**Product**
A mobile lower limb rehabilitation exoskeleton: powered legs on a wheeled frame, for patients relearning to walk after stroke or spinal injury. Rehabilitation clinics own, run and repair it.

**Volume**
- 100 a year

**Patient and training**
- Up to 100 kg. Hip to knee 420–480 mm, knee to ankle 370–440 mm, hip breadth 380–440 mm
- One therapist fits a new patient without tools
- Walks at up to 0.4 m/s
- Hip −15° to 80°, knee 0° to 105°; each driven with 60 N m continuous, 90 N m peak
- Ankle moves 15° each way; toes stay up in swing
- Takes the patient from a 530 mm high seat to standing within 25 s
- Body may rise and fall 20 mm in each step; therapist sees the weight carried

**Loads**
- Body support 1,330 N down
- Each foot support 665 N down
- Each patient handhold 500 N down
- Each attendant handhold 300 N forward

**Size and mass**
- Passes a door 1,100 mm wide and 2,000 mm high; at most 1,350 mm long
- At most 150 kg

**Power**
- 48 V, no mains lead in training
- 2.5 h at 240 W average

**Safety**
- Loss of power or a failed transmission must not drop the patient
- Without power, one attendant lowers the patient to sitting within 30 s
- Emergency stop within reach from behind and from one side
- IEC 60601-1 and IEC 80601-2-78

**Use and upkeep**
- Level indoor floors; wiped with disinfectant
- The clinic's technician changes battery, drive parts and worn soft parts with hand tools

**Maker**
A medical equipment firm with machining, sheet metal, welding, assembly and electronics test, and suppliers for castings, forgings, mouldings, extrusions, springs, sewn goods, coatings and circuit boards.

## Design

**What the patient's weight does**
A patient whose legs give way puts 1,330 N on the body support. The support must still follow each step, sink to a seat and fit through a door. The longest legs in the brief put the hip axis at 480 + 440 + 125 = 1,045 mm, with 125 mm from ankle to floor.

**One column behind the patient**
An overhead beam is the usual support. A patient with these legs is about 1.85 m tall, and a hanger above the head needs some 300 mm more, so it fails the 2,000 mm door. Two side columns leave the back free. But at a 440 mm hip breadth the hip drives reach 370 mm from the middle, and a column with screw, rail and cover takes about 150 mm. With 10 mm clearance that makes 2 × 530 = 1,060 mm, which leaves only 20 mm a side in the door. Two columns also need two lifts that run in step, and they keep the therapist from the patient's side.

So one column stands behind, on a U-shaped base with 790 mm between its rails. The hip axis lies 296 mm behind the front axles, so the weight stays inside the wheelbase. The price is that the deck and column are close behind the heels. Hip and knee share a limit in the controller that keeps each heel 15 mm clear.

**Carrying a load 529 mm in front of the screw**
The hips are 529 mm ahead of the lift screw. 1,330 N × 0.529 m = 704 N m, taken by rail blocks 175 mm apart: about 2.0 kN on each of four blocks rated 17.8 kN, before the carried parts' own weight. Two 60 × 40 × 2.5 S235 posts carry the patient's moment down at just over 50 MPa nominal at a rivet nut's hole. The rail seats are milled together after welding, because welding pulls the posts out of line.

**A lift that can come down without power**
The load is 1,330 N plus 615 N for the carried pelvis and legs: 1,945 N. A self-locking 20 × 4 trapezoidal screw at about 36% efficiency would need 3.4 N m, and would leave the patient hanging in a power cut. A 20 × 5 ball screw needs 1.7 N m. The 1.27 N m servo motor gives 2.4 N m through its 18 to 34 tooth belt. The lift is rated 2,600 N at 30 mm/s.

A ball screw runs back, so a double power-off brake sits on the screw itself, beyond the belt. The load turns the screw with 1,945 × 0.005 / 2π = 1.55 N m, and each brake holds 3.2 N m. Lifting a knob behind the column opens both, while the dead servo drive brakes the motor. I estimate 40 mm/s with 100 kg.

**Letting the body bob**
Two coil springs stand between nut and carriage, 49 N/mm as a pair. A 100 kg patient sinks 981 / 49 = 20 mm. The float has 33 mm down and 12 mm up, so 13 mm is left below. The springs and the lower stops stand on load washers, which therefore read the whole weight.

**Seat and trunk**
Groin straps would have to hang from above the patient, where there is no structure. A saddle that narrows between the thighs carries the weight, and belt and shoulder straps hold the trunk to a back plate. A hand knob sets the saddle 75 to 105 mm below the hip axis. Its arm is 6061 and its bracket 7075.

**Hip and knee drives**
A linear actuator on a 60 mm lever keeps only 60 × cos 52.5° = 37 mm at the ends of 105° of knee travel. It would need 2.5 kN for 90 N m, and would stick out behind the knee. I use four rotary drives, 116 mm across and 130 mm long.

- Need: a 16 kg human leg at 0.4 m and about 9 kg of machine at 0.5 m ask 107 N m straight and level, but 57 N m at 32° forward. Past about 39° a straight leg asks more than the continuous rating, so the controller must bend the knee and hold high positions only briefly.
- Motor: 1.4 N m through 100 to 1. The size 25 strain wave set limits this to 67 N m rated; the driver's current limits the peak to 100 N m.
- Speed: the drives are rated 140°/s. At 0.4 m/s a 1,120 mm stride takes 2.8 s; the fastest knee move, 36° in an eighth of it, averages 103°/s.
- Bearing: 665 N on a foot acts about 113 mm inside the hip bearing, further than at the knee. One crossed roller bearing takes those 75 N m: 665 + 2 × 75 / 0.075 = 2,665 N, against a rating of 24.3 kN.
- Screws: eight M6 at radius 15 mm, with 9 kN each and friction 0.15, hold 162 N m.

The drives have no brakes, so that a therapist can move the legs by hand without power; the force this takes through the 100 to 1 gears has yet to be measured. The lift and saddle hold the patient. A lug in a blind groove ends the travel about 1° past the range and leaves no open pinch point.

**Legs that change length with the patient in them**
Clamped tubes need tools or strong hands and can slip. Each link has a 32 × 20 mm 7075 bar in two bronze guides, moved by a self-locking 1,500 N actuator with 100 mm stroke. It pulls with at most 150 N when shortening. A hand crank with right and left threads moves both hips 30 mm each way.

The ankle is passive: a motor there would add mass at the end of the leg. A spring lifts the toes with 6.2 N m when level and 3.3 N m at 16° up, against an estimated need of 3.2 N m.

**Making 100 a year**
- Base and mast: sawn tube and laser-cut plate, welded and powder coated.
- Column: 5052 sheet, which bends and welds without cracking.
- Drive housings, links, saddle arm and saddle bracket: turned or milled from 6061, or from 7075 where stiff, slim sections are highly loaded.
- Deck and pelvis covers: vacuum-formed ABS with 3° draft; they are too large for injection tools at this number.
- Leg covers: injection moulded ABS. Each shape serves both legs, so a tool makes 200 a year, and cable holes are drilled afterwards.
- Pads and straps: cut flat, then sewn or glued.

Motors, gears, bearings, screws, brakes, actuators and most electronics are bought, so the clinic can get spares. The joint driver boards and the safety board are our own.

**Power and cables**
A 48 V, 15 Ah pack stores 720 Wh; 240 W for 2.5 h takes 600 Wh. A two-channel safety relay drops two contactors in series when a stop button is pressed. One 6 mm cable per leg carries power and CAN. It hangs in a loop at the lift, hip and knee, with slack for the full travel.

**Assembly and service**
The chassis is welded first, then gets wheels, lift, electronics and column covers. The pelvis bolts to two blades through the column's slots. The hip drives go on their arms. Thigh and shank, each built on the bench, are then hung on in turn. For the battery, the release knob and back panel come off; one screw then frees the pack.

**Check against the brief**
- Leg lengths: met, 400–500 and 355–455 mm. Standing height: met, 1,108 mm at the upper switch with 100 kg.
- Hip breadth: met, 368–488 mm between the leg plates.
- Joint range: met for hip, −20° to 90°, and ankle, 20° each way. The knee drive turns 0° to 120°, but meets the target only with the thigh raised. With the thigh upright the knee stops at about 40°, and with it 10° back at about 22°, before the heel nears the base. This shortens toe-off. Before release the pelvis must move further ahead of the column. With the thigh upright and the foot square to the shank, the longest leg at 105° of knee has its toes 565 × cos 15° + 208 × sin 15° = 600 mm behind the knee, further than its heel ever swings. With 15 mm clearance that needs 615 mm between hip axis and column, and there are 431 mm. The missing 184 mm are more than the 144 mm of length left, and a thigh held back needs more still. How far the pelvis moves and where the rest is gained have to be worked out, along with tipping and the greater moment on posts and rail blocks.
- Torque: met on ratings, 67 N m against 60 and 100 N m against 90; how hot the closed drives get under continuous load is to be tested. Walking speed and toe lift: to be tested; the toe spring's margin is thin, and if the toes drop it must be replaced by a stronger one.
- Seat height: met, 468–498 mm at the lowest lift position, and 20 mm less with 100 kg on the springs. Moving the patient from the seat onto the saddle: to be tested. Rise time: met, 560 / 30 = 19 s.
- Rise and fall: met, at least 12 mm up and 13 mm down. Weight reading: to be tested.
- Body load: to be tested; I estimate 50 MPa in the saddle arm and 90 MPa in its bracket.
- Foot load: to be tested. The sliding legs are soft: an estimated 10 mm at 665 N, and 9 mm for 100 N sideways.
- Handholds: to be tested. 500 N at a handlebar's tip gives 158 MPa bending and 50 MPa torsion in S355 tube; 300 N at a push handle's tip gives 46 MPa.
- Door and length: met, about 960 mm wide with castors trailing, 1,840 mm high with the lift fully up, 1,206 mm long.
- Mass: 115 kg is the specified estimate; the detailed parts add up nearer 131 kg. Both are under 150 kg, to be weighed.
- Run time: met with a new pack, 720 Wh against 600 Wh. Once ageing takes it below 83% of its capacity it falls short, so the service plan must have it changed before then.
- Dropping: met for power and either brake. Not met for the ball screw and its nut: they have no backup and rely on their 15.2 kN rating. Not met for the belt or the motor either: the brakes hold when one fails, but lifting the release knob then drops the patient, because the motor no longer slows the screw. Before release the carriage needs a catch, independent of the screw, that stops it whenever it sinks too fast, and a way for one attendant to lower the patient once it has caught; the catch's trip speed and jolt are to be tested. The model doesn't yet have this catch, the way to lower the patient after it, the pelvis moved further ahead of the column, or the rest of the room that the knee needs.
- Lowering without power: 560 / 40 = 14 s with 100 kg, to be tested, above all with the lightest patient, who sinks slowest.
- Stops: met, on the back panel and left flank.
- Tool-free fitting, disinfectant, hand-tool repairs and both standards: to be tested.

design.py (build123d, millimetres) builds the pieces and their assembly, and ends with product, the parts list, where each made piece names the folder of its shop programs. Its other words: bodies: what moves as one, the first standing still; joins: how the copies of a body hold; joints: a tree, each at 0 in the pose drawn; stops: copies that meet at the end of a range; couples: gears, screws, belts and cables; followers: pushed along until they touch; rolls: how it runs on the floor; springs: their two ends; cables: drawn only; order: each copy with the way it comes from, and how far; show: about six seconds of the product at work; along: threaded on before the wire is fixed; carries: the load of its use; yearly: how many are made in a year; spec: the ratings, loads, sizes and flows of such a product; drives: what moves each axis; tools: tool points with their payload. Part 1 of 6:

FILE: design.py
"""Mobile lower limb rehabilitation exoskeleton: two powered legs on a lifting column with a wheeled base."""

import math
from collections import defaultdict

from build123d import *


# ---- Pose: hip flexion, knee flexion and ankle dorsiflexion; side -1 is the wearer's right
SIDES = {-1: "right", 1: "left"}
POSE = {-1: (32, 70, 16), 1: (8, 11, 3)}
HIP_RANGE, KNEE_RANGE, ANKLE_SWING = (-20, 90), (0, 120), 20
THIGH, THIGH_RANGE = 442, (400, 500)
SHANK, SHANK_RANGE = 410, (355, 455)
LIFT_RANGE, FLOAT_RANGE, WIDTH_TRAVEL = (-400, 160), (-33, 12), 30
# At the upper switch, with 100 kg on the float, the hip axis stands 1108 high; the longest legs reach down 1080.
# The base stands close behind the feet, so hip and knee share one limit: from the legs' angles and lengths and the lift's height,
# the controller keeps each heel 15 before the deck and the column (knee to about 22 with the thigh 10 back, 40 with it upright).

# ---- Base
RAIL_X, RAIL_L, RAIL_Y, RAIL_Z = 66, 1064, 415, 212
RAIL_W, RAIL_H, RAIL_WALL, RAIL_R = 40, 80, 2, 16
RAIL_BOTTOM, CAP_SCREW_IN = RAIL_Z - RAIL_H / 2, 12
PAD_L, PAD_W, PAD_T, PAD_XS = 90, 25, 12, (235, 925)
WHEEL_D, WHEEL_W, WHEEL_X = 125, 32, 1070
FORK_L, FORK_W, FORK_T = 110, 46, 3
FORK_TOP = RAIL_BOTTOM - PAD_T
CASTOR_X, CASTOR_TRAIL, CASTOR_BOSS_H = 110, 45, 14
CASTOR_TOP = RAIL_BOTTOM - CASTOR_BOSS_H
SIDE_L, SIDE_W, SIDE_H, SIDE_Z, SIDE_BOLTS = 235, 30, 40, 230, (-65, 0, 65)
SIDE_WALL, SIDE_POCKETS = 3, [(45, 32.5), (38, 94)]  # length and place of the pockets between and beyond the bolts, from below
FRAME_X, FRAME_L, FRAME_Z, END_T = 206.5, 245, 220, 6  # cross frame
FRAME_Y = RAIL_Y - RAIL_W / 2 - SIDE_W
TUBE_W, TUBE_H, TUBE_WALL = 40, 70, 2
DECK_L, DECK_W, DECK_TOP, DECK_H, DECK_R, DECK_T, DECK_DRAFT = 305, 748, 258, 80, 30, 3, 3
DECK_SCREWS = [(a * (FRAME_L - TUBE_W) / 2, y) for a in (-1, 1) for y in (-95, 95)]
DECK_SEAM, DECK_STEP, SKIRT_SCREW_Y, SKIRT_SCREW_Z, SKIRT_STANDOFF = (38, 42), 1, 246, 197, 30
RIVET_NUTS = {4: (6, 9, 1, 10), 6: (9, 13, 1.5, 14)}  # by thread: hole, head, head's thickness, length under it

# ---- Mast and lift
POST_X, POST_Y, POST_D, POST_W, POST_WALL, POST_R = 259, 50, 60, 40, 2.5, 5
POST_FOOT, POST_TOP = FRAME_Z - TUBE_H / 2, 1467
POST_FRONT, POST_REAR = POST_X + POST_D / 2, POST_X - POST_D / 2
SHELF_Z, SHELF_T, SHELF_YS, SHELF_NOSE = 360, 8, (-92, 108), 310
HEAD_T, HEAD_SCREWS = 6, [(x, y) for x in (190, 312) for y in (-50, 50)]
GUIDE_Z, GUIDE_L, GUIDE_H, GUIDE_SEAT_W, GUIDE_SEAT_T, GUIDE_EDGE_H = 435, 880, 30, 25, 6, 2  # profile rail 20, on a welded and milled seat
GUIDE_X = POST_FRONT + GUIDE_SEAT_T
GUIDE_HOLES = [20 + 60 * k for k in range(15)]
BLOCK_ZS, BLOCK_HOLES = (910, 1085), [(a, b) for a in (-18, 18) for b in (-16, 16)]
SCREW_X, SCREW_L, SCREW_LEAD = 245, 825, 5  # ball screw 20 x 5
SCREW_SEAT_T, SCREW_SEAT_W, BEARING_BOLTS, SETTING_HOLE = 14, 56, [(x, y) for x in (-40, 40) for y in (-20, 20)], 8
SUPPORT_FLANGE, SUPPORT_SPIGOT = 15, 40  # FK15
SUPPORT_Z = SHELF_Z + SCREW_SEAT_T + SUPPORT_FLANGE
SCREW_FOOT = SUPPORT_Z + 2
NUT_Z = 824
NUT_HOLES = [(23.5 * math.cos(math.radians(a)), 23.5 * math.sin(math.radians(a))) for a in (0, 45, 135, 180, 225, 315)]
SUPPORT_HOLES = [(a * 17.7, b * 17.7) for a in (-1, 1) for b in (-1, 1)]  # FK15: four holes on 50
BELT_CENTRES, PULLEY_TEETH, PULLEY_Z, PULLEY_L = 99.2, (18, 34), 319, 26  # HTD 330-5M-15
KEYS, KEY_L = {12: (4, 2.5, 1.8), 14: (5, 3, 2.3)}, 20  # DIN 6885 by shaft: size, depth in the shaft, depth in the hub
PULLEY_KEY_Z, MOTOR_KEY_Z, BRAKE_KEY_Z = -60, -17, 30  # from the screw's foot, the motor's flange and the brake's face
MOTOR_X = SCREW_X - BELT_CENTRES
MOTOR_HOLES = [(a * 24.75, b * 24.75) for a in (-1, 1) for b in (-1, 1)]  # 60 flange: four holes on 70
SEAT_T, SEAT_W, SPRING_PITCH, CELL_T = 20, 50, 43.5, 8
SPRING_OD, SPRING_WIRE, SPRING_FITTED, SPRING_FREE, SPRING_COILS = 42, 6, 131, 143.5, 11.5  # the pair gives 615 N as fitted and 2240 N at the stop
SLEEVE_FLANGE, SLEEVE_D, STOP_RING_H = 3, 27, 8
SLEEVE_H = SLEEVE_FLANGE + SPRING_FITTED + FLOAT_RANGE[0] - STOP_RING_H
LUG_Z, LUG_T, LUG_H = NUT_Z + SEAT_T + CELL_T + SLEEVE_FLANGE + SPRING_FITTED, 25, 63
LUG_SCREWS = [(y, z) for y in (-16, 16) for z in (13, 51)]
BRACKET_Z, BRACKET_T, BUFFER_H, BUFFER_STANDOFF = SCREW_FOOT + SCREW_L - 2, 15, 15, 35  # lowered without power, the wearer comes to rest on the two lower buffers
BRAKE_Z, BRAKE_H, BRAKE_HOLES, SERVICE_HOLE = BRACKET_Z + BRACKET_T, 60, [(x, y) for x in (-22, 22) for y in (-22, 22)], 20
BRAKE_DISCS, RELEASE_X, RELEASE_R = (14, 42), -20, 8  # the hand release rocks on the brake's top
RELEASE_SLOPE, RELEASE_SWING, RELEASE_ROD_D, RELEASE_ROD_L, RELEASE_THREAD = 24, 8, 8, 215, 10
RELEASE_AT, RELEASE_WAY = Vector(SCREW_X + RELEASE_X, 0, BRAKE_Z + BRAKE_H + RELEASE_R), Vector(-1, 0, 0).rotate(Axis.Y, -RELEASE_SLOPE)
RELEASE_SEAT = Vector(0, 0, 2) + RELEASE_WAY * 14  # the rod's end, from the pivot
FLAG_XS, FLAG_H, FLAG_T, FLAG_SCREWS, OVERRUN = (-58, -18), 16, 3, (-52, -40), 5  # the switches see the flag this far before the buffers
SWITCH_ZS = [NUT_Z + SEAT_T / 2 + end + a * (FLAG_H / 2 - OVERRUN) for a, end in zip((-1, 1), LIFT_RANGE)]
CARRIAGE_X, CARRIAGE_T, CARRIAGE_W, CARRIAGE_ZS = GUIDE_X + GUIDE_H, 12, 180, (875, 1125)
BLADE_T, BLADE_ZS, BLADE_NOTCH = 10, (898, 1110), 1068
BLADE_REAR_SCREWS, BLADE_FRONT_SCREWS = (908, 950, 1002, 1050, 1097), (908, 942, 1008, 1055)

# ---- Electrics in the column
NUT_FACE, TRAY_SPACER = POST_REAR - RIVET_NUTS[6][2], 50
TRAY_X, TRAY_T, TRAY_Z, TRAY_W, TRAY_ZS = NUT_FACE - TRAY_SPACER, 4, 866, 212, (-208, 308)
TRAY_SCREWS = [(y, z) for y in (-POST_Y, POST_Y) for z in (-196, 196)]
UNITS = {"Computer": (0, 122, 150, 100, 40), "Lift servo drive": (48, -122, 90, 100, 32), "Converter": (-52, -122, 70, 100, 26),
         "Safety relay": (-56, 254, 80, 70, 45)}  # place on the tray and case size
CONTACTOR_YS, CONTACTOR_Z, CONTACTOR_SIZE, CONTACTOR_EAR = (20, 72), 254, (50, 40, 48), 7
SAFETY_L, SAFETY_W, SAFETY_HOLES = 130, 90, [(x, y) for x in (-60, 60) for y in (-40, 40)]
SAFETY_PLUGS = {"left leg": (-42, 30), "safety relay": (-14, 30), "computer": (14, 30), "right leg": (42, 30), "switch": (-56, 0),
                "converter": (-46, -30), "charger": (-26, -30), "battery": (-2, -30), "contactors": (22, -30), "lift": (46, -30)}
BATTERY_X, BATTERY_Y, BATTERY_SIZE, BATTERY_FOOT = 138, 71, (140, 72, 290), 3.8
BATTERY_SCREWS = [BATTERY_X + a * (BATTERY_SIZE[0] / 2 + 10) for a in (-1, 1)]
RESISTOR_X, RESISTOR_Y, RESISTOR_L = 143, -72, 120
CLIP_RISE, CLIP_REACH, CLIP_T, WALL_CLIP_X, PELVIS_CLIP_Y = 4.2, 10, 2.4, 180, 205  # cable clips: from their seat and from their screw to the cable's middle

# ---- Column
COLUMN_REAR, COLUMN_FRONT, COLUMN_W, COLUMN_R, SKIN = 48, 343, 284, 50, 2
RETURN_Y, RETURN_R = 110, 8  # the shell's rear flanges
SHELL_TOP, SHELL_KNEE, SHELL_REAR_TOP = 1422, 150, 1255
CROWN_TOP, CROWN_KNEE, CROWN_REAR_TOP = 1475, 158, 1285
SLOPE = math.degrees(math.atan2(CROWN_TOP - CROWN_REAR_TOP, CROWN_KNEE - COLUMN_REAR))
SLOT_Y, SLOT_W, SLOT_ZS = 78, 14, (460, 1380)
BACK_SKIN, BACK_Y, BACK_ZS, BACK_TOP_Z, BACK_FIX_Y = 1.5, 121, (300, 600, 900, 1200), 1267, 40
MAIN_SWITCH_AT, CHARGE_AT = (-60, 560), (-60, 490)
LIGHT_Z, LIGHT_BACK = 1450, 265
BUTTON_AT, SOCKET_AT = (150, 1185), (140, 1083)
HANDLE_X, HANDLE_Y, HANDLE_D, HANDLE_FOOT, HANDLE_RISE = 85, 236, 30, 772, 490
HANDLE_LEAN, HANDLE_TIP, HANDLE_R, STANDOFF_ZS = 32, 108, 75, (852, 1216)
BRACE_T, BRACE_H, BRACE_R, BRACE_Z, BRACE_SPACER = 8, 66, 22, 1238, 35
BRACE_X = NUT_FACE - BRACE_SPACER
PENDANT_AT, HOLSTER_X, HOLSTER_ZS = (42, -160, 1232), 66, (1180, 1212)
BACK_STOP_AT, SIDE_STOP_AT, STOP_HOLE, LEAD_ON_SLOPE = (70, 1205), (250, 1330), 22.4, (88, 0)
DOCK_AT, DOCK_LEAN, DOCK_SIZE, DOCK_FLOOR = (84, 0, 1375), 8, (288, 92, 30), 10
DOCK_TONGUE, DOCK_SCREWS, LIP_SIZE = 128, [(-36, 118), (36, 118)], (8, 60, 6)
TABLET_SIZE = (245, 160, 8)

# ---- Pelvis
PELVIS_X, PELVIS_T, PELVIS_W, PELVIS_H, PELVIS_Z = 548, 15, 454, 280, 1006
HOOD_X, HOOD_W, HOOD_H, HOOD_R, HOOD_EDGE, HOOD_T, HOOD_DRAFT = 445, 464, 290, 46, 22, 3, 3
HOOD_SCREWS = [(y, z) for y in (-178, 178) for z in (-92, 30)]
FRONT_COVER_SIZE, FRONT_COVER_Z, FRONT_COVER_GAP, FRONT_COVER_R, FRONT_COVER_EDGE = (442, 258), 1010, 40, 32, 13
FRONT_COVER_SCREWS = [(y, z) for y in (-188, 188) for z in (-97, 97)]
ROD_X, ROD_Z, ROD_PITCH, ROD_D, ROD_IN = 588, 1021, 33, 20, 45
GUIDE_YS, GUIDE_T, GUIDE_DEEP, GUIDE_SCREW = (87.5, 203.5), 25, 48, 61
ARM_Y, ARM_T, ARM_PAD, WIDTH_LEAD, CRANK_Y = 267, 42, 16, 4, 325
TENON_W, TENON_H, TENON_PLAY = 12, 2, 0.08  # one groove across the pelvis plate lines up all four guides
WIDTH_NUT_D, WIDTH_NUT_L, WIDTH_FLANGE, WIDTH_NUT_HOLES = 22, 30, (40, 5), [(a * 11, b * 11) for a in (-1, 1) for b in (-1, 1)]
HAND_Z, BAR_T, BAR_H, BAR_R, BAR_END = 1098, 20, 50, 32, 744
LEAD_Z = HAND_Z - BAR_H / 2 - 10  # the leg cables leave the hood under the hand frame
BAR_SCREWS = [(side * y, z) for side in SIDES for y in (140, 172) for z in (-10, 10)]
KNUCKLE_X, PIVOT_X, LOCK_X, KNUCKLE_W, KNUCKLE_H, ROOT = 688, 800, 830, 36, 64, 32
KNUCKLE_SCREWS = [(x, z) for x in (697, 737) for z in (-8, 8)]  # the front pair as far on as a cutter reaches down the socket
ROOT_END, QUADRANT_T, HANDLEBAR_D, HANDLEBAR_RUN, HANDLEBAR_RISE = 852, 8, 28, 128, 372
HANDLEBAR_BEND, HANDLEBAR_ROLL, HANDLEBAR_R, GRIP_D, GRIP_L = 60, 38, 90, 36, 236
CLAMP_X, CLAMP_L, POST_OFF = 890, 40, 40
CLAMP_SCREWS = [(x, y) for x in (-11, 11) for y in (-20, 20)]
SCREEN_AT, SCREEN_TURN, SCREEN_LEAN, SCREEN_SIZE = (892, 440, 1562), -27, 16, (160, 220, 8)
BACK_X, BACK_T, BACK_W, BACK_H, BACK_Z, BACK_PAD_T = PELVIS_X + PELVIS_T + GUIDE_DEEP, 6, 350, 350, 1150, 20
CUSHION_Z, CUSHION_H, CUSHION_R, COVER_T, BACK_HOLE_D, BACK_HOLE_PITCH = 1225, 200, 45, 1, 46, 56
BACK_SCREWS = [(y, ROD_Z + z - BACK_Z) for y in (-GUIDE_YS[0], GUIDE_YS[0]) for z in (-16.5, 16.5)]
BELT_REAR, BELT_FRONT, BELT_Y, BELT_R, BELT_Z, BELT_H, BELT_T = BACK_X + BACK_T, 890, 175, 95, 1030, 100, 5
STRAP_Y, STRAP_W, STRAP_T, STRAP_TOP, CHEST_X, CHEST_Z, WEB_T = 126, 60, 5, 1552, 796, 1425, 2
BUCKLE_Z, STRAP_SCREW_Z, STRAP_SQUEEZE, SPACER_L = 1350, 1285, 1, 4
BELLY_BEND, BELLY_TAIL, GIRTH_W, GIRTH_BUCKLE_Y, CHEST_BUCKLE_Y = 40, 74, 50, -56, 72
GIRTH_SLOT_Y, GIRTH_LAP_X = 156, 722
SADDLE_Z, SADDLE_SWING, SADDLE_PIN_D, SADDLE_PIN_OFF = 828, 5, 10, 17  # the saddle, its arm and its bracket
SADDLE_BRACKET, SADDLE_BOLTS = (20, 45), [(y, z) for y in (-12, 12) for z in (66, 106)]
SADDLE_ARM_T, SADDLE_ARM_H, SADDLE_SCREWS, SADDLE_GRIP, SADDLE_H = 20, 26, (120, 155, 190), 15, 40
JACK_D, JACK_L, JACK_TIP_R, JACK_LEVER, REST_PAD, REST_SHANK = 12, 35, 12, 55, (16, 5), 8
BUCKLE_ENDS, BUCKLE_BAR, BUCKLE_H = 32, (5, 6), 10  # a buckle's length over its webbing's width; the bars that the webbing goes round

# ---- Joint drive; z runs outward from the end ring's inner face
HIP_X, HIP_Y, HIP_Z, KNEE_INSET = 774, 234, 973, 16
DRIVE_D, DRIVE_L, CAP_END_D, CAP_BEVEL = 116, 130, 100, 10
BOSS_R, BOSS_W, MOUNT_HOLES = 66, 64, [(y, z) for y in (-23, 23) for z in (24, 42)]
RATIO, RING_T, BEARING_B, GEAR_END, MOTOR_END, PLATE_T = 100, 11, 13, 56, 104, 5
NIP, WAVE_WASHER = 0.2, 1.4  # the gap that lets the screws clamp each ring of the output bearing; the wave washer's working height
FLEX_Z, SPLINE_Z, WAVE_TOP, FRONT_BEARING_Z, STATOR_Z, REAR_BEARING_Z, BOARD_Z = 27.2, 49, 64.2, 65.5, 82, 99.5, 114
CIRCLIP_Z, CIRCLIP_GROOVE, CIRCLIP_EDGE = FRONT_BEARING_Z + 9, (33.7, 1.3), 2.6  # DIN 472 32 x 1.2, behind the 6002
WEB_TOP, WINDING_ROOM = 68, (20, 41.3)  # the motor housing's web, and the radii of the hollow over it
MAGNET_D, MAGNET_T, MAGNET_Z, HOLDER_ROOM = 6, 2.5, 109, (7, 4)  # 1.7 from the AS5047D's die, which so sees 53 mT; it asks for 35 to 70
RING_PCD, RING_ANGLES, RING_FACE = 103, (30, 60, 120, 150, 210, 240, 300, 330), -1
STOP_R, STOP_W, STOP_HALF, STOP_TIP = 47, 10, 4, -10  # the stop lug: radius, width, half its angle, its end
RING_TURNS, HIP_LUG_AHEAD, RING_PIN_ANGLE, PIN_DEPTH = {"Hip": 150, "Knee": 240}, 5, 15, 5  # from the boss to the ring's x axis, and on to the middle of the hip's range
LINK_PCD, FLEX_PCD, SPLINE_PCD, TIE_PCD, BOARD_D, FLANGE_HOLLOW = 48, 30, 75, 99, 88, (22, 12)
BOARD_XS, BOARD_HOLES, LEAD_SLOT_X, LEAD_SLOT_W = (-30, 32), [(x, y) for x in (-17, 17) for y in (-35, 35)], -38, 12
BUS_PLUGS, PHASE_PLUG, PLUG_OUT = [(BOARD_XS[1], -10), (BOARD_XS[1], 10)], (-24, 0), 7.6
PLUG_PEGS = [*[(x - 4.6, y + a * 2.36) for x, y in BUS_PLUGS for a in (-1, 1)], *[(PHASE_PLUG[0] + 4.6, a * 3.86) for a in (-1, 1)]]  # Micro-Fit 3.0
CAP_RIM, CAP_SCREW_Z, CAP_CABLE_Z, CAP_CABLE_ANGLE, CAP_SLOT_W, GROMMET_D = MOTOR_END - 2, MOTOR_END + PLATE_T / 2, 116, 11, 10, 12
TICK_R, TICK_SIZE, TICK_DEPTH = 7, (8, 2.4), 0.4

# ---- Links; x runs down the link from its joint, z outward
LINK_ZS, NECK_W, POCKET_DEPTH = (-20, -2), 80, 15
LINK_POCKETS = [(26, 16, 97, 30), (76, 28, 165, 32), (60, 18, 255.5, 23)]  # length, width and place, on each side of the spine
SPINE_POCKETS = {"Thigh": (34, 20, 280, 0), "Shank": (110, 20, 251, 0)}
COVER_Z, COVER_FACE, COVER_WALL, COVER_LIP, COVER_DRAFT = 76, 84, 3, 1.4, 1
COVERS = {  # one side of the outline, from the hollow under the drive to the lower end: x, y, corner radius
    "Thigh": [(79, 0, 70), (60, 47, 7), (175, 56, 700), (311, 46, 20)],
    "Shank": [(80, 0, 75), (65, 50, 7), (150, 55, 600), (315, 43, 18)]}
COVER_SCREWS = {"Thigh": [(118, 44), (262, 42)], "Shank": [(118, 45), (262, 39)]}
CUFFS = {"Thigh": (280, 165, 160, 15, 76, 55), "Shank": (160, 132, 124, 11, 72, 40)}  # place, length, width, forward offset, height, corner
CUFF_TS, CUFF_BRACKET_H, CUFF_GAP, CUFF_SCREWS = {"Thigh": 6, "Shank": 8}, 66, 3, [(x, z) for x in (-8, 8) for z in (-25, 25)]
CUFF_PAD_T, CUFF_WEB, CUFF_BUCKLE_YS, GUARD_T, TAB_TAIL, SHIN_PAD = 5, 38, {"Thigh": 74, "Shank": 50}, 2, (54, 22), (12, 96)
SLIDE_W, SLIDE_T, SLIDE_ROOT_R, SLIDE_TOP, BRIDGE_XS, BRIDGE_PITCH = 32, 20, 3, 103, (215, 296), 23
ACTUATOR_X, ACTUATOR_Z, ACTUATOR_SHUT, ACTUATOR_STROKE, PUSH_ROD_D = 92, 38, 235, 100, 13
LEG_CABLE_D, LEG_CABLE_Z, CABLE_IN_X, CABLE_OUT_Y, NODE_AT = 6, 62, 98, 22, (164, 33, LINK_ZS[1] - POCKET_DEPTH)
GAUGE_AT = (LINK_POCKETS[0][2], LINK_POCKETS[0][3] + LINK_POCKETS[0][1] / 2, sum(LINK_ZS) / 2)  # at mid thickness, where a side load strains nothing
HIP_LOOP, KNEE_LOOP, SOLE_LOOP = 200, 220, 230  # the free lengths of the cables that cross a joint
ANKLE_H, ANKLE_PIN_R, UPRIGHT_T, ANKLE_HOOK, FOOT_HOOK = 125, 24, 20, (-18, 50, 9), (50, -90)
ANKLE_GAP, LIMIT_PIN_D, ANKLE_PIN_D, ANKLE_BOSS, ANKLE_RIM = 0.5, 8, 16, 25, (2, 6)
ANKLE_PIN_L = UPRIGHT_T + ANKLE_GAP + ANKLE_BOSS + 0.1
# The spring has crossed loops. It lifts the toe with 3.3 N m at 16 degrees up, 6.2 level and 8.3 at 20 down; foot piece, limp foot and calf tone ask 3.2.
ANKLE_WIRE, ANKLE_OD, ANKLE_COILS, ANKLE_FREE = 2.5, 18, 24.25, 88
POST_NECK, POST_REACHES = 5.6, {8: ANKLE_HOOK[1] - SLIDE_W / 2, 6: ANKLE_HOOK[2] - LINK_ZS[1] + ANKLE_GAP}  # spring posts by thread: from the seat to the groove
FOOT_HEEL, FOOT_TOE, FOOT_W, FOOT_T, MIDSOLE_T, SOLE_T, MAT_T = -72, 208, 115, 10, 12, 3, 3
LEDGE_XS, LEDGE_W, LEDGE_T, FOOT_SCREWS = (5, 61), 40, 11, [(x, inward) for x in (14, 52) for inward in (12, 31)]
FOOT_POCKETS = [(52, -31), (56, 100), (54, 163)]  # length and place
STRAP_SCREWS, TOE_STRAP_X, TOE_STRAP_W, INSTEP_AT, INSTEP_LEAN = (-12, 86, 138), 113, 92, (-18, 0, -76), 45
TOE_STRAP_H, TOE_STRAP_T, TOE_LEAN, INSTEP_L = 84, 3, 15, 108

PITCH = {3: 0.5, 4: 0.7, 5: 0.8, 6: 1.0, 8: 1.25, 10: 1.5, 12: 1.75}
CLEAR = {3: 3.4, 4: 4.5, 5: 5.5, 6: 6.6, 8: 9.0, 10: 11.0}
HEAD = {3: 5.5, 4: 7.0, 5: 8.5, 6: 10.0, 8: 13.0, 10: 16.0}
CORE = {3: 2.5, 4: 3.3, 5: 4.2, 6: 5.0, 8: 6.8, 10: 8.5, 12: 10.2}
SUNK_HEAD = 13.44  # ISO 10642 M6
X, Y, Z = Vector(1, 0, 0), Vector(0, 1, 0), Vector(0, 0, 1)
LOW = (Align.CENTER, Align.CENTER, Align.MIN)
CUT = Mode.SUBTRACT


# ======================================================================== sketches and features

def polar(r, degrees, *z):
    return (r * math.cos(math.radians(degrees)), r * math.sin(math.radians(degrees)), *z)


def circle_of(pcd, count, *z, start=0):
    return [polar(pcd / 2, start + 360 * k / count, *z) for k in range(count)]


def facing(origin, z_dir, x_dir=None):
    return Location(Plane(origin=origin, x_dir=x_dir, z_dir=z_dir))


def track(corners, closed=False):
    """Lines and tangent arcs through corners (x, y) or (x, y, radius)."""
    points, ends = [Vector(c[0], c[1]) for c in corners], []
    for k, corner in enumerate(corners):
        here, radius = points[k], corner[2] if len(corner) > 2 else 0
        if not radius:
            ends.append((here, None, here))
            continue
        back, on = (points[k - 1] - here).normalized(), (points[(k + 1) % len(points)] - here).normalized()
        half = math.radians(back.get_angle(on)) / 2
        crown = here + (back + on).normalized() * (radius / math.sin(half) - radius)
        ends.append((here + back * (radius / math.tan(half)), crown, here + on * (radius / math.tan(half))))
    edges = []
    for k, (start, crown, end) in enumerate(ends):
        if crown is not None:
            edges.append(Edge.make_three_point_arc(start, crown, end))
        if (closed or k + 1 < len(ends)) and (end - ends[(k + 1) % len(ends)][0]).length > 1e-6:
            edges.append(Edge.make_line(end, ends[(k + 1) % len(ends)][0]))
    return edges


def shifted(corners, left, closed=False):
    """The same corners moved to the left of their direction, with their radii grown or shrunk."""
    points, out = [Vector(c[0], c[1]) for c in corners], []
    for k, corner in enumerate(corners):
        before = (points[k] - points[k - 1]).normalized() if k or closed else None
        after = (points[(k + 1) % len(points)] - points[k]).normalized() if closed or k + 1 < len(points) else before
        before = after if before is None else before
        spot = points[k] + Z.cross(before + after) * (left / (1 + before.dot(after)))
        radius = corner[2] - math.copysign(1, before.cross(after).Z) * left if len(corner) > 2 and corner[2] else 0
        out.append((spot.X, spot.Y, max(radius, 0)))
    return out


def outline(corners, plane=Plane.XY):
    face = Face(Wire(track(corners, True)))
    return plane * (face if face.normal_at().Z > 0 else -face)


def oblong(length, width, radius, x=0, y=0):
    return [(x + a * length / 2, y + b * width / 2, radius) for a, b in ((1, -1), (1, 1), (-1, 1), (-1, -1))]


def mirrored(half):
    """A whole outline from its half on the +y side."""
    return [*half, *[(c[0], -c[1], *c[2:]) for c in half[::-1] if c[1]]]


def band(corners, thickness, plane=Plane.XY):
    """The section of a bent sheet or strap whose outer face runs along corners, with its thickness to the left."""
    return outline([*corners, *shifted(corners, thickness)[::-1]], plane)


def section(profile):
    """Half of a round piece about z, from (radius, z) corners."""
    return outline(profile, Plane.XZ)


def slab(x0, x1, y0, y1, z0, z1, mode=Mode.ADD):
    with Locations(((x0 + x1) / 2, (y0 + y1) / 2, (z0 + z1) / 2)):
        Box(abs(x1 - x0), abs(y1 - y0), abs(z1 - z0), mode=mode)


def tapered(corners, start, end, draft, mode=Mode.ADD):
    """A block between two heights that narrows toward the second; its corners run anticlockwise."""
    far = shifted(corners, abs(end - start) * math.tan(math.radians(draft)), True)
    loft([outline(corners, Plane.XY.offset(start)), outline(far, Plane.XY.offset(end))], ruled=True, mode=mode)


def pegs(points, way, d, length, mode=Mode.ADD):
    with Locations(*[facing(p, way) for p in points]):
        Cylinder(d / 2, length, align=LOW, mode=mode)


def drill(points, way, d, depth):
    pegs(points, way, d, depth, CUT)


def counterbore(points, way, size, depth, sink):
    drill(points, way, CLEAR[size], depth)
    drill(points, way, HEAD[size] + 1, sink)


def tap(points, way, size, depth):
    """A blind tapped hole: the thread at its major diameter, and the core drilled three pitches deeper."""
    drill(points, way, size, depth)
    drill(points, way, CORE[size], depth + 3 * PITCH[size])


def lead_in(points, way, d, size=0.5):
    with Locations(*[facing(p, way) for p in points]):
        Cone(d / 2 + size, d / 2, size, align=LOW, mode=CUT)


def hexagon(across, plane=Plane.XY):
    return outline(circle_of(across / math.cos(math.pi / 6), 6), plane)


def round_piece(profile):
    with BuildPart() as piece:
        revolve(section(profile), Axis.Z)
    return piece.part


def make_ring(bore, outside, length):
    return round_piece([(bore / 2, 0), (outside / 2, 0), (outside / 2, length), (bore / 2, length)])


def box_tube(width, height, wall, radius, length):
    """Stock tube along z."""
    with BuildPart() as tube:
        with BuildSketch():
            RectangleRounded(width, height, radius)
            RectangleRounded(width - 2 * wall, height - 2 * wall, radius - wall, mode=CUT)
        extrude(amount=length)
    return tube.part


def bent_tube(d, wall, run, angle, radius, rise):
    """A tube that runs along x and then turns toward y."""
    path = Wire(track([(0, 0), (run, 0, radius), (run + polar(rise, angle)[0], polar(rise, angle)[1])]))
    with BuildPart() as tube:
        with BuildSketch(Plane.YZ):
            Circle(d / 2)
            Circle(d / 2 - wall, mode=CUT)
        sweep(path=path)
    return tube.part


def strap(corners, thickness, width, end_radius=0):
    """A strap bent about z, centred on z = 0."""
    with BuildPart() as piece:
        extrude(band(corners, thickness), width / 2, both=True)
        if end_radius:
            fillet([e for e in piece.edges().filter_by(GeomType.LINE) if abs(e.length - thickness) < 1e-4], end_radius)
    return piece.part


def turn_back(centre, along, out, webbing, tail=14, droop=20):
    """The corners of a strap's end at a buckle: it comes from the side along, goes under the bar, up through the slot, and lies back on itself."""
    bar, top = (webbing + BUCKLE_ENDS) / 2 - BUCKLE_BAR[0], WEB_T + BUCKLE_BAR[1]
    run, drop = polar(tail, droop)
    way = ((bar, WEB_T, 2), (bar, top, 2), (bar + 8, top, 8), (bar + 8 + run, top - drop, 0))
    return [(*tuple(Vector(centre) + along * u + out * h)[:2], radius) for u, h, radius in way]


def flipped(corners):
    """A strap's corners on the other side of the x axis, with its thickness still inside."""
    return [(x, -y, *radius) for x, y, *radius in corners[::-1]]


def dish(length, width, corner, edge, depth, draft, inset=0, seam=(), step=0):
    """A formed tray's body: its floor at z = 0, its rim at z = -depth; inset gives the room inside. Its wall steps out between the seam's two depths."""
    flare = math.tan(math.radians(draft))
    levels = [(down, down * flare - inset + out) for down, out in ((inset, 0), *zip(seam, (0, step)), (depth, step))]
    with BuildPart() as body:
        loft([outline(oblong(length + 2 * grow, width + 2 * grow, corner + grow), Plane.XY.offset(-down)) for down, grow in levels], ruled=True)
        fillet(body.faces().sort_by(Axis.Z)[-1].edges(), edge - inset)
    return body.part


# ======================================================================== base

def make_base_rail():
    with BuildPart() as rail:
        add(box_tube(RAIL_W, RAIL_H, RAIL_WALL, RAIL_R, RAIL_L))
        drill([(RAIL_W / 2, 0, z) for z in (CAP_SCREW_IN, RAIL_L - CAP_SCREW_IN)], -X, CLEAR[4], RAIL_WALL)
    return rail.part


def cap_skirt():
    plug = RAIL_W - 2 * RAIL_WALL - 0.2
    return oblong(plug, RAIL_H - RAIL_W + plug, RAIL_R - RAIL_WALL)


def cap_hollow():
    """The wall is thicker on the side of the heat-set insert."""
    corners = [(x - 1.2 * (x > 0), y, r) for x, y, r in shifted(cap_skirt(), 3, True)]
    with BuildPart() as hollow:
        tapered(corners, -20, 4, 1)
        fillet(hollow.faces().sort_by(Axis.Z)[-1].edges(), 2)
    return hollow.part


def make_rail_cap(drilled=True):
    hollow = cap_hollow()
    with BuildPart() as cap:
        extrude(outline(oblong(RAIL_W, RAIL_H, RAIL_R)), 7)
        fillet(cap.faces().sort_by(Axis.Z)[-1].edges(), 5.5)
        tapered(cap_skirt(), 0, -20, 1)
        add(hollow, mode=CUT)
        if drilled:
            drill([(RAIL_W / 2, 0, -CAP_SCREW_IN)], -X, 5, 9)
    return cap.part


def make_rail_pad(length=PAD_L):
    with BuildPart() as pad:
        Box(PAD_W, PAD_T, length, align=LOW)
    return pad.part


def make_fork_block():
    return make_rail_pad(FORK_L)


def make_fork_cheek():
    drop, half = FORK_TOP - WHEEL_D / 2, FORK_W / 2
    with BuildPart() as fork:
        extrude(band([(half, -drop - 18), (half, 0, 7), (0, 0)], FORK_T, Plane.YZ), FORK_L / 2, both=True)
        cheek = [(FORK_L / 2, 1), (-FORK_L / 2, 1), (-FORK_L / 2, -62, 40), (-14, -drop - 17, 16), (14, -drop - 17, 16), (FORK_L / 2, -62, 40)]
        extrude(outline(cheek, Plane.XZ), FORK_W, both=True, mode=Mode.INTERSECT)
        drill([(0, -half, -drop)], Y, 10.5, FORK_W)
    return fork.part


def make_castor_boss():
    return round_piece([(6, 0), (14.5, 0), (15, 0.5), (15, CASTOR_BOSS_H), (6, CASTOR_BOSS_H)])  # tapped M12


def make_side_block():
    with BuildPart() as block:
        Box(SIDE_W, SIDE_H, SIDE_L, align=LOW)
        for length, place in [(length, a * place) for length, place in SIDE_POCKETS for a in (-1, 1)]:
            extrude(outline(oblong(SIDE_W - 2 * SIDE_WALL, length, 7.5, 0, SIDE_L / 2 + place), Plane.XZ.offset(SIDE_H / 2)), SIDE_WALL - SIDE_H, mode=CUT)
        tap([(SIDE_W / 2, 0, SIDE_L / 2 + u) for u in SIDE_BOLTS], -X, 10, 18)
    return block.part


def make_end_plate():
    with BuildPart() as plate:
        extrude(outline(oblong(FRAME_L, TUBE_H, 4)), END_T)
        drill([(u, SIDE_Z - FRAME_Z, 0) for u in SIDE_BOLTS], Z, CLEAR[10], END_T)
        for side in SIDES:
            extrude(outline(oblong(36, 40, 10, side * SIDE_BOLTS[2] / 2)), END_T, mode=CUT)
            extrude(outline(oblong(24, 46, 10, side * (FRAME_L - TUBE_W) / 2)), END_T, mode=CUT)
    return plate.part


def make_cross_tube():
    length = 2 * (FRAME_Y - END_T)
    with BuildPart() as tube:
        add(box_tube(TUBE_W, TUBE_H, TUBE_WALL, 5, length))
        drill([(0, TUBE_H / 2, length / 2 + y) for _, y in DECK_SCREWS[:2]], -Y, RIVET_NUTS[4][0], TUBE_WALL)
        drill([(TUBE_W / 2, SKIRT_SCREW_Z - FRAME_Z, length / 2 + side * SKIRT_SCREW_Y) for side in SIDES], -X, RIVET_NUTS[4][0], TUBE_WALL)
    return tube.part


def make_tie_tube():
    return box_tube(TUBE_W, TUBE_H, TUBE_WALL, 5, POST_REAR - (FRAME_X - FRAME_L / 2 + TUBE_W))


def deck_body(inset=0, deeper=0):
    return dish(DECK_L, DECK_W, DECK_R, 6, DECK_H + deeper, DECK_DRAFT, inset, DECK_SEAM, DECK_STEP)


def make_deck():
    with BuildPart() as deck:
        add(deck_body())
        add(deck_body(DECK_T), mode=CUT)
        extrude(outline(oblong(2 * (POST_FRONT + 6 - FRAME_X) + 200, 150, 11, -100)), -DECK_H, mode=CUT)  # open to the rear for the mast
        for side in SIDES:
            slab(-SIDE_L / 2 - 1, SIDE_L / 2 + 1, side * (FRAME_Y - 8), side * (FRAME_Y + 20), -DECK_H, SIDE_Z + SIDE_H / 2 + 1 - DECK_TOP, CUT)
        drill([(x, y, 0) for x, y in DECK_SCREWS], -Z, 11, DECK_T)
        drill([(DECK_L / 2 - DECK_T, side * SKIRT_SCREW_Y, SKIRT_SCREW_Z - DECK_TOP) for side in SIDES], X, 5.5, 12)
    return deck.part


def make_belt_guard():
    """Shuts the deck's opening under the lift's belt, round the posts."""
    front, near, far = FRAME_X + DECK_SCREWS[-1][0] + 8, POST_Y - POST_W / 2 - 1, POST_Y + POST_W / 2 + 1
    with BuildPart() as guard:
        extrude(outline(mirrored([(front, near, 3), (POST_REAR - 1, near, 2), (POST_REAR - 1, far, 2), (front, far, 3), (front, 104, 6), (COLUMN_REAR + 1, 104, 6)])), SKIN)
        drill([(FRAME_X + x, y, 0) for x, y in DECK_SCREWS], Z, CLEAR[4], SKIN)
    return guard.part


# ======================================================================== mast and lift

POST_NUTS = {6: [BRACE_Z, *(TRAY_Z + z for _, z in TRAY_SCREWS[:2])], 4: [z + u for z in SWITCH_ZS for u in (-10, 10)]}  # heights of the rivet nuts


def make_post():
    with BuildPart() as post:
        add(box_tube(POST_D, POST_W, POST_WALL, POST_R, POST_TOP - POST_FOOT))
        drill([(POST_D / 2, 0, GUIDE_Z + u - POST_FOOT) for u in GUIDE_HOLES], -X, 7, POST_WALL)
        for size, heights in POST_NUTS.items():
            drill([(-POST_D / 2, 0, z - POST_FOOT) for z in heights], X, RIVET_NUTS[size][0], POST_WALL)
    return post.part


def make_rail_seat():
    """The rail is pushed against the milled edge."""
    half = GUIDE_SEAT_W / 2
    with BuildPart() as seat:
        slab(0, GUIDE_SEAT_T, -half, half, 0, GUIDE_L)
        slab(GUIDE_SEAT_T, GUIDE_SEAT_T + GUIDE_EDGE_H, -half, -10, 0, GUIDE_L)
        drill([(0, 0, u) for u in GUIDE_HOLES], X, 5, GUIDE_SEAT_T)
    return seat.part


def make_shelf():
    gap = POST_Y - POST_W / 2 - 0.2
    right, left = ([(SHELF_NOSE, side * gap, 5), (POST_REAR, side * gap), (POST_REAR, y, 5), (COLUMN_REAR, y, 5)] for side, y in zip(SIDES, SHELF_YS))
    with BuildPart() as shelf:
        extrude(outline([*left, *right[::-1]]), -SHELF_T)
        drill([(SCREW_X, 0, 0)], -Z, SUPPORT_SPIGOT + 4, SHELF_T)
        for window in (oblong(124, 56, 10, BATTERY_X, BATTERY_Y), oblong(44, 84, 10, 86, -8), oblong(RESISTOR_L - 16, 20, 8, RESISTOR_X, RESISTOR_Y)):
            extrude(outline(window), -SHELF_T, mode=CUT)
        with BuildSketch():
            with Locations((MOTOR_X, 0)):
                SlotOverall(54, 50.5)
            with Locations(*[(MOTOR_X + x, y) for x, y in MOTOR_HOLES]):
                SlotOverall(9, 6)  # the motor slides to tension the belt
        extrude(amount=-SHELF_T, mode=CUT)
        drill([*[(SCREW_X + x, y, 0) for x, y in BEARING_BOLTS], *[(x, BATTERY_Y, 0) for x in BATTERY_SCREWS]], -Z, 6, SHELF_T)
        drill([(RESISTOR_X + a * (RESISTOR_L / 2 + 7), RESISTOR_Y, 0) for a in (-1, 1)], -Z, 4, SHELF_T)
        tap([(COLUMN_REAR, a * BACK_FIX_Y, -SHELF_T / 2) for a in (-1, 1)], X, 4, 8)
    return shelf.part


def make_head_plate():
    with BuildPart() as plate:
        near, far = POST_Y - POST_W / 2 - 4, POST_Y + POST_W / 2 + 4
        extrude(outline(mirrored([(324, far, 8), (178, far, 8), (178, near, 8), (300, near, 10)])), HEAD_T)
        for side in SIDES:
            extrude(outline(oblong(POST_D - 16, POST_W - 16, 8, POST_X, side * POST_Y)), HEAD_T, mode=CUT)
        drill([(x, y, 0) for x, y in HEAD_SCREWS], Z, 5, HEAD_T)
    return plate.part


def make_support_seat():
    """Centres the FK15 by its spigot. It floats on the welded shelf, and is tightened with the carriage run down."""
    with BuildPart() as seat:
        extrude(outline(oblong(114, SCREW_SEAT_W, 6, 5)), SCREW_SEAT_T)
        drill([(0, 0, 0)], Z, SUPPORT_SPIGOT + 0.02, SCREW_SEAT_T)  # H7
        lead_in([(0, 0, SCREW_SEAT_T)], -Z, SUPPORT_SPIGOT + 0.02)
        drill([(x, y, 0) for x, y in SUPPORT_HOLES], Z, 5, SCREW_SEAT_T)
        drill([(a * SPRING_PITCH, 0, 0) for a in (-1, 1)], Z, 6, SCREW_SEAT_T)
        drill([(x, y, 0) for x, y in BEARING_BOLTS], Z, SETTING_HOLE, SCREW_SEAT_T)
    return seat.part


def make_spring_seat():
    with BuildPart() as seat:
        extrude(outline(oblong(2 * SPRING_PITCH + 40, SEAT_W, 8)), SEAT_T)
        drill([(0, 0, 0)], Z, 36.1, SEAT_T)
        lead_in([(0, 0, 0)], Z, 36.1)
        tap([(x, y, 0) for x, y in NUT_HOLES], Z, 6, 12)
        drill([(a * SPRING_PITCH, 0, 0) for a in (-1, 1)], Z, 10, SEAT_T)
        tap([(x, -SEAT_W / 2, SEAT_T / 2) for x in FLAG_SCREWS], Y, 4, 8)
    return seat.part


def make_switch_flag():
    """The steel that the inductive limit switches see; they don't see the aluminium beside it."""
    with BuildPart() as flag:
        extrude(outline(oblong(FLAG_XS[1] - FLAG_XS[0], FLAG_H, 2, sum(FLAG_XS) / 2)), FLAG_T)
        drill([(x, 0, 0) for x in FLAG_SCREWS], Z, CLEAR[4], FLAG_T)
    return flag.part


def make_float_rod():
    """Its collar centres the load washer and ends below its top, so that the rod carries none of the wearer's weight."""
    collar, top = CELL_T - 0.5, LUG_Z + LUG_T + FLOAT_RANGE[1] - NUT_Z - SEAT_T
    with BuildPart() as rod:
        revolve(section([(0, -18), (4, -18), (5, -17), (5, -3), (4, -3), (4, 0), (11, 0), (11, collar), (5.98, collar), (5.98, top - 0.5), (5.48, top), (0, top)]), Axis.Z)
        tap([(0, 0, top)], -Z, 6, 13)
        for a in (-1, 1):
            slab(-12, 12, a * 9.5, a * 12, 0, collar, CUT)  # spanner flats
    return rod.part


def make_stop_sleeve():
    """Seats the spring and is the float's lower stop; it stands on the load washer, which so reads every load."""
    r = SLEEVE_D / 2
    return round_piece([(6.25, 0), (SPRING_OD / 2, 0), (SPRING_OD / 2, SLEEVE_FLANGE), (r, SLEEVE_FLANGE), (r, SLEEVE_H - 0.5), (r - 0.5, SLEEVE_H), (6.25, SLEEVE_H)])


def make_carriage_lug():
    face, rear = CARRIAGE_X - SCREW_X, -SPRING_PITCH - 20
    with BuildPart() as lug:
        extrude(outline([(rear, 0), (face, 0), (face, LUG_H), (face - 15, LUG_H, 3), (face - 15, LUG_T, 8.5), (rear, LUG_T, 3)], Plane.XZ), SEAT_W / 2, both=True)
        drill([(0, 0, 0)], Z, 24, LUG_T)
        drill([(a * SPRING_PITCH, 0, 0) for a in (-1, 1)], Z, 16, LUG_T)
        lead_in([(a * SPRING_PITCH, 0, 0) for a in (-1, 1)], Z, 16)
        tap([(face, y, z) for y, z in LUG_SCREWS], -X, 6, 16)
    return lug.part


def make_top_shelf():
    """Welded between the posts; it takes the upper buffer's force. The ball screw goes in through its slot from the rear."""
    gap = POST_Y - POST_W / 2
    with BuildPart() as shelf:
        extrude(outline(mirrored([(SPRING_PITCH + 19, 14, 6), (POST_FRONT - POST_R - SCREW_X, gap), (-50, gap, 4)])), -SHELF_T)
        with BuildSketch():
            SlotCenterPoint(center=(-30, 0), point=(0, 0), height=23)
        extrude(amount=-SHELF_T, mode=CUT)
        drill([(x, y, 0) for x, y in [*BEARING_BOLTS, (SPRING_PITCH, 0)]], -Z, 6, SHELF_T)
    return shelf.part


def make_top_bracket():
    """The 6002 floats 2 each way in its bore, which also centres the brake. It is tightened with the carriage run up."""
    with BuildPart() as bracket:
        extrude(outline(oblong(100, SCREW_SEAT_W, 6)), BRACKET_T)
        drill([(0, 0, 0)], Z, 32.02, BRACKET_T)  # G7
        lead_in([(0, 0, 0)], Z, 32.02)
        lead_in([(0, 0, BRACKET_T)], -Z, 32.02)
        drill([(x, y, 0) for x, y in BEARING_BOLTS], Z, SETTING_HOLE, BRACKET_T)
        drill([(x, y, 0) for x, y in BRAKE_HOLES], Z, 4, BRACKET_T)
    return bracket.part


def make_release_rod():
    """Lifted at its knob behind the column, it opens both brakes for as long as it is held."""
    return round_piece([(0, 0), (RELEASE_ROD_D / 2 - 1, 0), (RELEASE_ROD_D / 2, 1), (RELEASE_ROD_D / 2, RELEASE_ROD_L - 1), (RELEASE_ROD_D / 2 - 1, RELEASE_ROD_L), (0, RELEASE_ROD_L)])

def make_carriage_plate():
    """Local x is the product's y, local y its height."""
    with BuildPart() as plate:
        extrude(outline(oblong(CARRIAGE_W, CARRIAGE_ZS[1] - CARRIAGE_ZS[0], 8, 0, sum(CARRIAGE_ZS) / 2)), CARRIAGE_T)
        for z, height in ((932, 86), (1078, 50)):  # windows
            extrude(outline(oblong(44, height, 10, 0, z)), CARRIAGE_T, mode=CUT)
        counterbore([(a * POST_Y + v, z + u, CARRIAGE_T) for a in (-1, 1) for z in BLOCK_ZS for u, v in BLOCK_HOLES], -Z, 5, CARRIAGE_T, 5.5)
        counterbore([(y, LUG_Z + z, CARRIAGE_T) for y, z in LUG_SCREWS], -Z, 6, CARRIAGE_T, 6.5)
        counterbore([(a * SLOT_Y, z, 0) for a in (-1, 1) for z in BLADE_REAR_SCREWS], Z, 6, CARRIAGE_T, 6.5)
        tap([(a * (SLOT_Y - CLIP_REACH), CARRIAGE_ZS[1], CARRIAGE_T / 2) for a in (-1, 1)], -Y, 4, 9)
    return plate.part


def make_slot_blade():
    """Local x is the product's x, local y its height."""
    rear, (low, high) = CARRIAGE_X + CARRIAGE_T, BLADE_ZS
    notch = PELVIS_X - BAR_T - 3
    with BuildPart() as blade:
        extrude(outline([(rear, low), (PELVIS_X, low), (PELVIS_X, BLADE_NOTCH), (notch, BLADE_NOTCH, 9), (notch, high, 4), (rear, high)]), BLADE_T / 2, both=True)
        extrude(outline(oblong(66, 130, 12, 489, 985)), BLADE_T / 2, both=True, mode=CUT)
        tap([(rear, z, 0) for z in BLADE_REAR_SCREWS], X, 6, 13)
        tap([(PELVIS_X, z, 0) for z in BLADE_FRONT_SCREWS], -X, 6, 13)
    return blade.part


def unit_ears(name):
    y, z, width, _, _ = UNITS[name]
    return [(y + a * (width / 2 - 12), z + a * (UNITS[name][3] / 2 + 6)) for a in (-1, 1)]


CONTACTOR_SCREWS = [(y, CONTACTOR_Z + a * (CONTACTOR_SIZE[0] / 2 + CONTACTOR_EAR)) for y in CONTACTOR_YS for a in (-1, 1)]


def make_tray():
    with BuildPart() as tray:
        extrude(outline(oblong(TRAY_W, TRAY_ZS[1] - TRAY_ZS[0], 8, 0, sum(TRAY_ZS) / 2)), TRAY_T)
        for y, z, width, height, _ in [*UNITS.values(), (0, 0, SAFETY_L, SAFETY_W, 0)]:
            extrude(outline(oblong(width - 24, height - 16, 8, y, z)), TRAY_T, mode=CUT)
        drill([(y, z, 0) for y, z in TRAY_SCREWS], Z, CLEAR[6], TRAY_T)
        drill([(y, z, 0) for y, z in [*(ear for name in UNITS for ear in unit_ears(name)), *CONTACTOR_SCREWS]], Z, 4, TRAY_T)
        drill([(y, z, 0) for y, z in SAFETY_HOLES], Z, 3, TRAY_T)
    return tray.part


# ======================================================================== column

def column_front(rear, grow=0):
    half = COLUMN_W / 2 + grow
    return [(rear, -half), (COLUMN_FRONT + grow, -half, COLUMN_R + grow), (COLUMN_FRONT + grow, half, COLUMN_R + grow), (rear, half)]


def shell_edge(lift=0):
    """The line where the white shell ends under the crown, seen from the side."""
    return [(0, SHELL_REAR_TOP + lift), (COLUMN_REAR + RETURN_R + SKIN, SHELL_REAR_TOP + lift), (SHELL_KNEE, SHELL_TOP + lift, 25), (400, SHELL_TOP + lift)]


def make_column_shell():
    half, bend = COLUMN_W / 2, RETURN_R + SKIN
    path = [(COLUMN_REAR, -RETURN_Y), (COLUMN_REAR, -half, bend), *column_front(0)[1:3], (COLUMN_REAR, half, bend), (COLUMN_REAR, RETURN_Y)]
    with BuildPart() as shell:
        extrude(band(path, SKIN, Plane.XY.offset(DECK_TOP)), SHELL_TOP - DECK_TOP + 1)
        extrude(outline([*shell_edge(), (400, 1500), (0, 1500)], Plane.XZ), COLUMN_W, both=True, mode=CUT)
        with BuildSketch(Plane.YZ.offset(COLUMN_FRONT)):
            with Locations(*[(side * SLOT_Y, sum(SLOT_ZS) / 2) for side in SIDES]):
                SlotOverall(SLOT_ZS[1] - SLOT_ZS[0], SLOT_W, rotation=90)
        extrude(amount=-SKIN, mode=CUT)
        drill([(HANDLE_X, -half, z) for z in STANDOFF_ZS], Y, CLEAR[8], COLUMN_W)
        drill([(BUTTON_AT[0], -half, BUTTON_AT[1])], Y, 19.2, SKIN)
        drill([(SOCKET_AT[0], -half, SOCKET_AT[1])], Y, 16.2, SKIN)
        drill([(SIDE_STOP_AT[0], half, SIDE_STOP_AT[1])], -Y, STOP_HOLE, SKIN)
        drill([(HOLSTER_X, -half, z) for z in HOLSTER_ZS], Y, CLEAR[4], SKIN)
        drill([(COLUMN_REAR, side * BACK_Y, z) for side in SIDES for z in BACK_ZS], X, 5.4, SKIN)  # clinch nuts
    return shell.part


def make_crown():
    with BuildPart() as crown:
        extrude(band(column_front(COLUMN_REAR), SKIN, Plane.XY.offset(SHELL_REAR_TOP)), CROWN_TOP - SHELL_REAR_TOP)
        side_view = [(COLUMN_REAR, SHELL_REAR_TOP + 1), *shell_edge(1)[1:], (400, CROWN_TOP), (CROWN_KNEE, CROWN_TOP, 22), (COLUMN_REAR, CROWN_REAR_TOP)]
        extrude(outline(side_view, Plane.XZ), COLUMN_W, both=True, mode=Mode.INTERSECT)
        drill([(COLUMN_FRONT, 0, LIGHT_Z)], -X, 5, SKIN)  # the light strip's lead
    return crown.part


def on_slope(up, y, out=0):
    """A point on the roof's sloping rear."""
    return Vector(COLUMN_REAR, y, CROWN_REAR_TOP) + SLOPE_UP * up + SLOPE_OUT * out


SLOPE_UP = Vector(math.cos(math.radians(SLOPE)), 0, math.sin(math.radians(SLOPE)))
SLOPE_OUT = Vector(-SLOPE_UP.Z, 0, SLOPE_UP.X)


def make_roof():
    path = [(COLUMN_FRONT, CROWN_TOP), (CROWN_KNEE, CROWN_TOP, 22), (COLUMN_REAR, CROWN_REAR_TOP, 5), (COLUMN_REAR, SHELL_REAR_TOP + 1)]
    with BuildPart() as roof:
        extrude(band(path, SKIN, Plane.XZ), COLUMN_W / 2, both=True)
        extrude(outline(column_front(0, -SKIN), Plane.XY.offset(SHELL_REAR_TOP)), 300, mode=Mode.INTERSECT)
        drill([(x, y, CROWN_TOP) for x, y in HEAD_SCREWS], -Z, CLEAR[5], SKIN)
        drill([(SCREW_X, 0, CROWN_TOP)], -Z, SERVICE_HOLE, SKIN)  # for a socket on the ball screw in service
        drill([on_slope(*LEAD_ON_SLOPE)], -SLOPE_OUT, GROMMET_D, SKIN)
        drill([(COLUMN_REAR, side * BACK_FIX_Y, BACK_TOP_Z) for side in SIDES], X, 5.4, SKIN)
    return roof.part


def back_screws():
    return [*[(side * BACK_Y, z) for side in SIDES for z in BACK_ZS], *[(side * BACK_FIX_Y, z) for side in SIDES for z in (BACK_TOP_Z, SHELF_Z - SHELF_T / 2)]]


def make_back_panel():
    low, high = DECK_TOP - DECK_H, BACK_TOP_Z + 12
    rest, lifted = (RELEASE_AT.Z - (RELEASE_AT.X - COLUMN_REAR) * math.tan(math.radians(RELEASE_SLOPE - swing)) for swing in (0, RELEASE_SWING))
    with BuildPart() as panel:
        with BuildSketch():
            add(outline(oblong(COLUMN_W - 2 * (RETURN_R + SKIN), high - low, 5, 0, (low + high) / 2)))
            with Locations((0, 420), (0, 1130)):
                with GridLocations(90, 11, 2, 5):
                    SlotOverall(70, 4, mode=CUT)  # vents
            with Locations((0, round((rest + lifted) / 2) + 2)):
                SlotOverall(round(lifted - rest) + 14, RELEASE_ROD_D + 3, rotation=90, mode=CUT)  # release rod
        extrude(amount=-BACK_SKIN)
        drill([(y, z, 0) for y, z in back_screws()], -Z, CLEAR[4], BACK_SKIN)
        drill([(*MAIN_SWITCH_AT, 0)], -Z, 19.2, BACK_SKIN)
        drill([(*CHARGE_AT, 0)], -Z, 16.2, BACK_SKIN)
        drill([(*BACK_STOP_AT, 0)], -Z, STOP_HOLE, BACK_SKIN)
    return panel.part


def make_push_handle():
    with BuildPart() as handle:
        add(bent_tube(HANDLE_D, 1.5, HANDLE_RISE + 20, HANDLE_LEAN, HANDLE_R, HANDLE_TIP - 20))
        drill([(z - HANDLE_FOOT, 0, -HANDLE_D) for z in STANDOFF_ZS], Z, 10.2, 2 * HANDLE_D)
    return handle.part


def make_handle_standoff():
    reach = HANDLE_Y - COLUMN_W / 2 - HANDLE_D / 2
    with BuildPart() as standoff:
        revolve(section([(0, 0), (11, 0), (11, 5), (9, 7), (9, reach), (5, reach), (5, reach + HANDLE_D - 1.5), (4.5, reach + HANDLE_D - 1), (0, reach + HANDLE_D - 1)]), Axis.Z)
        tap([(0, 0, 0)], Z, 8, 16)
    return standoff.part
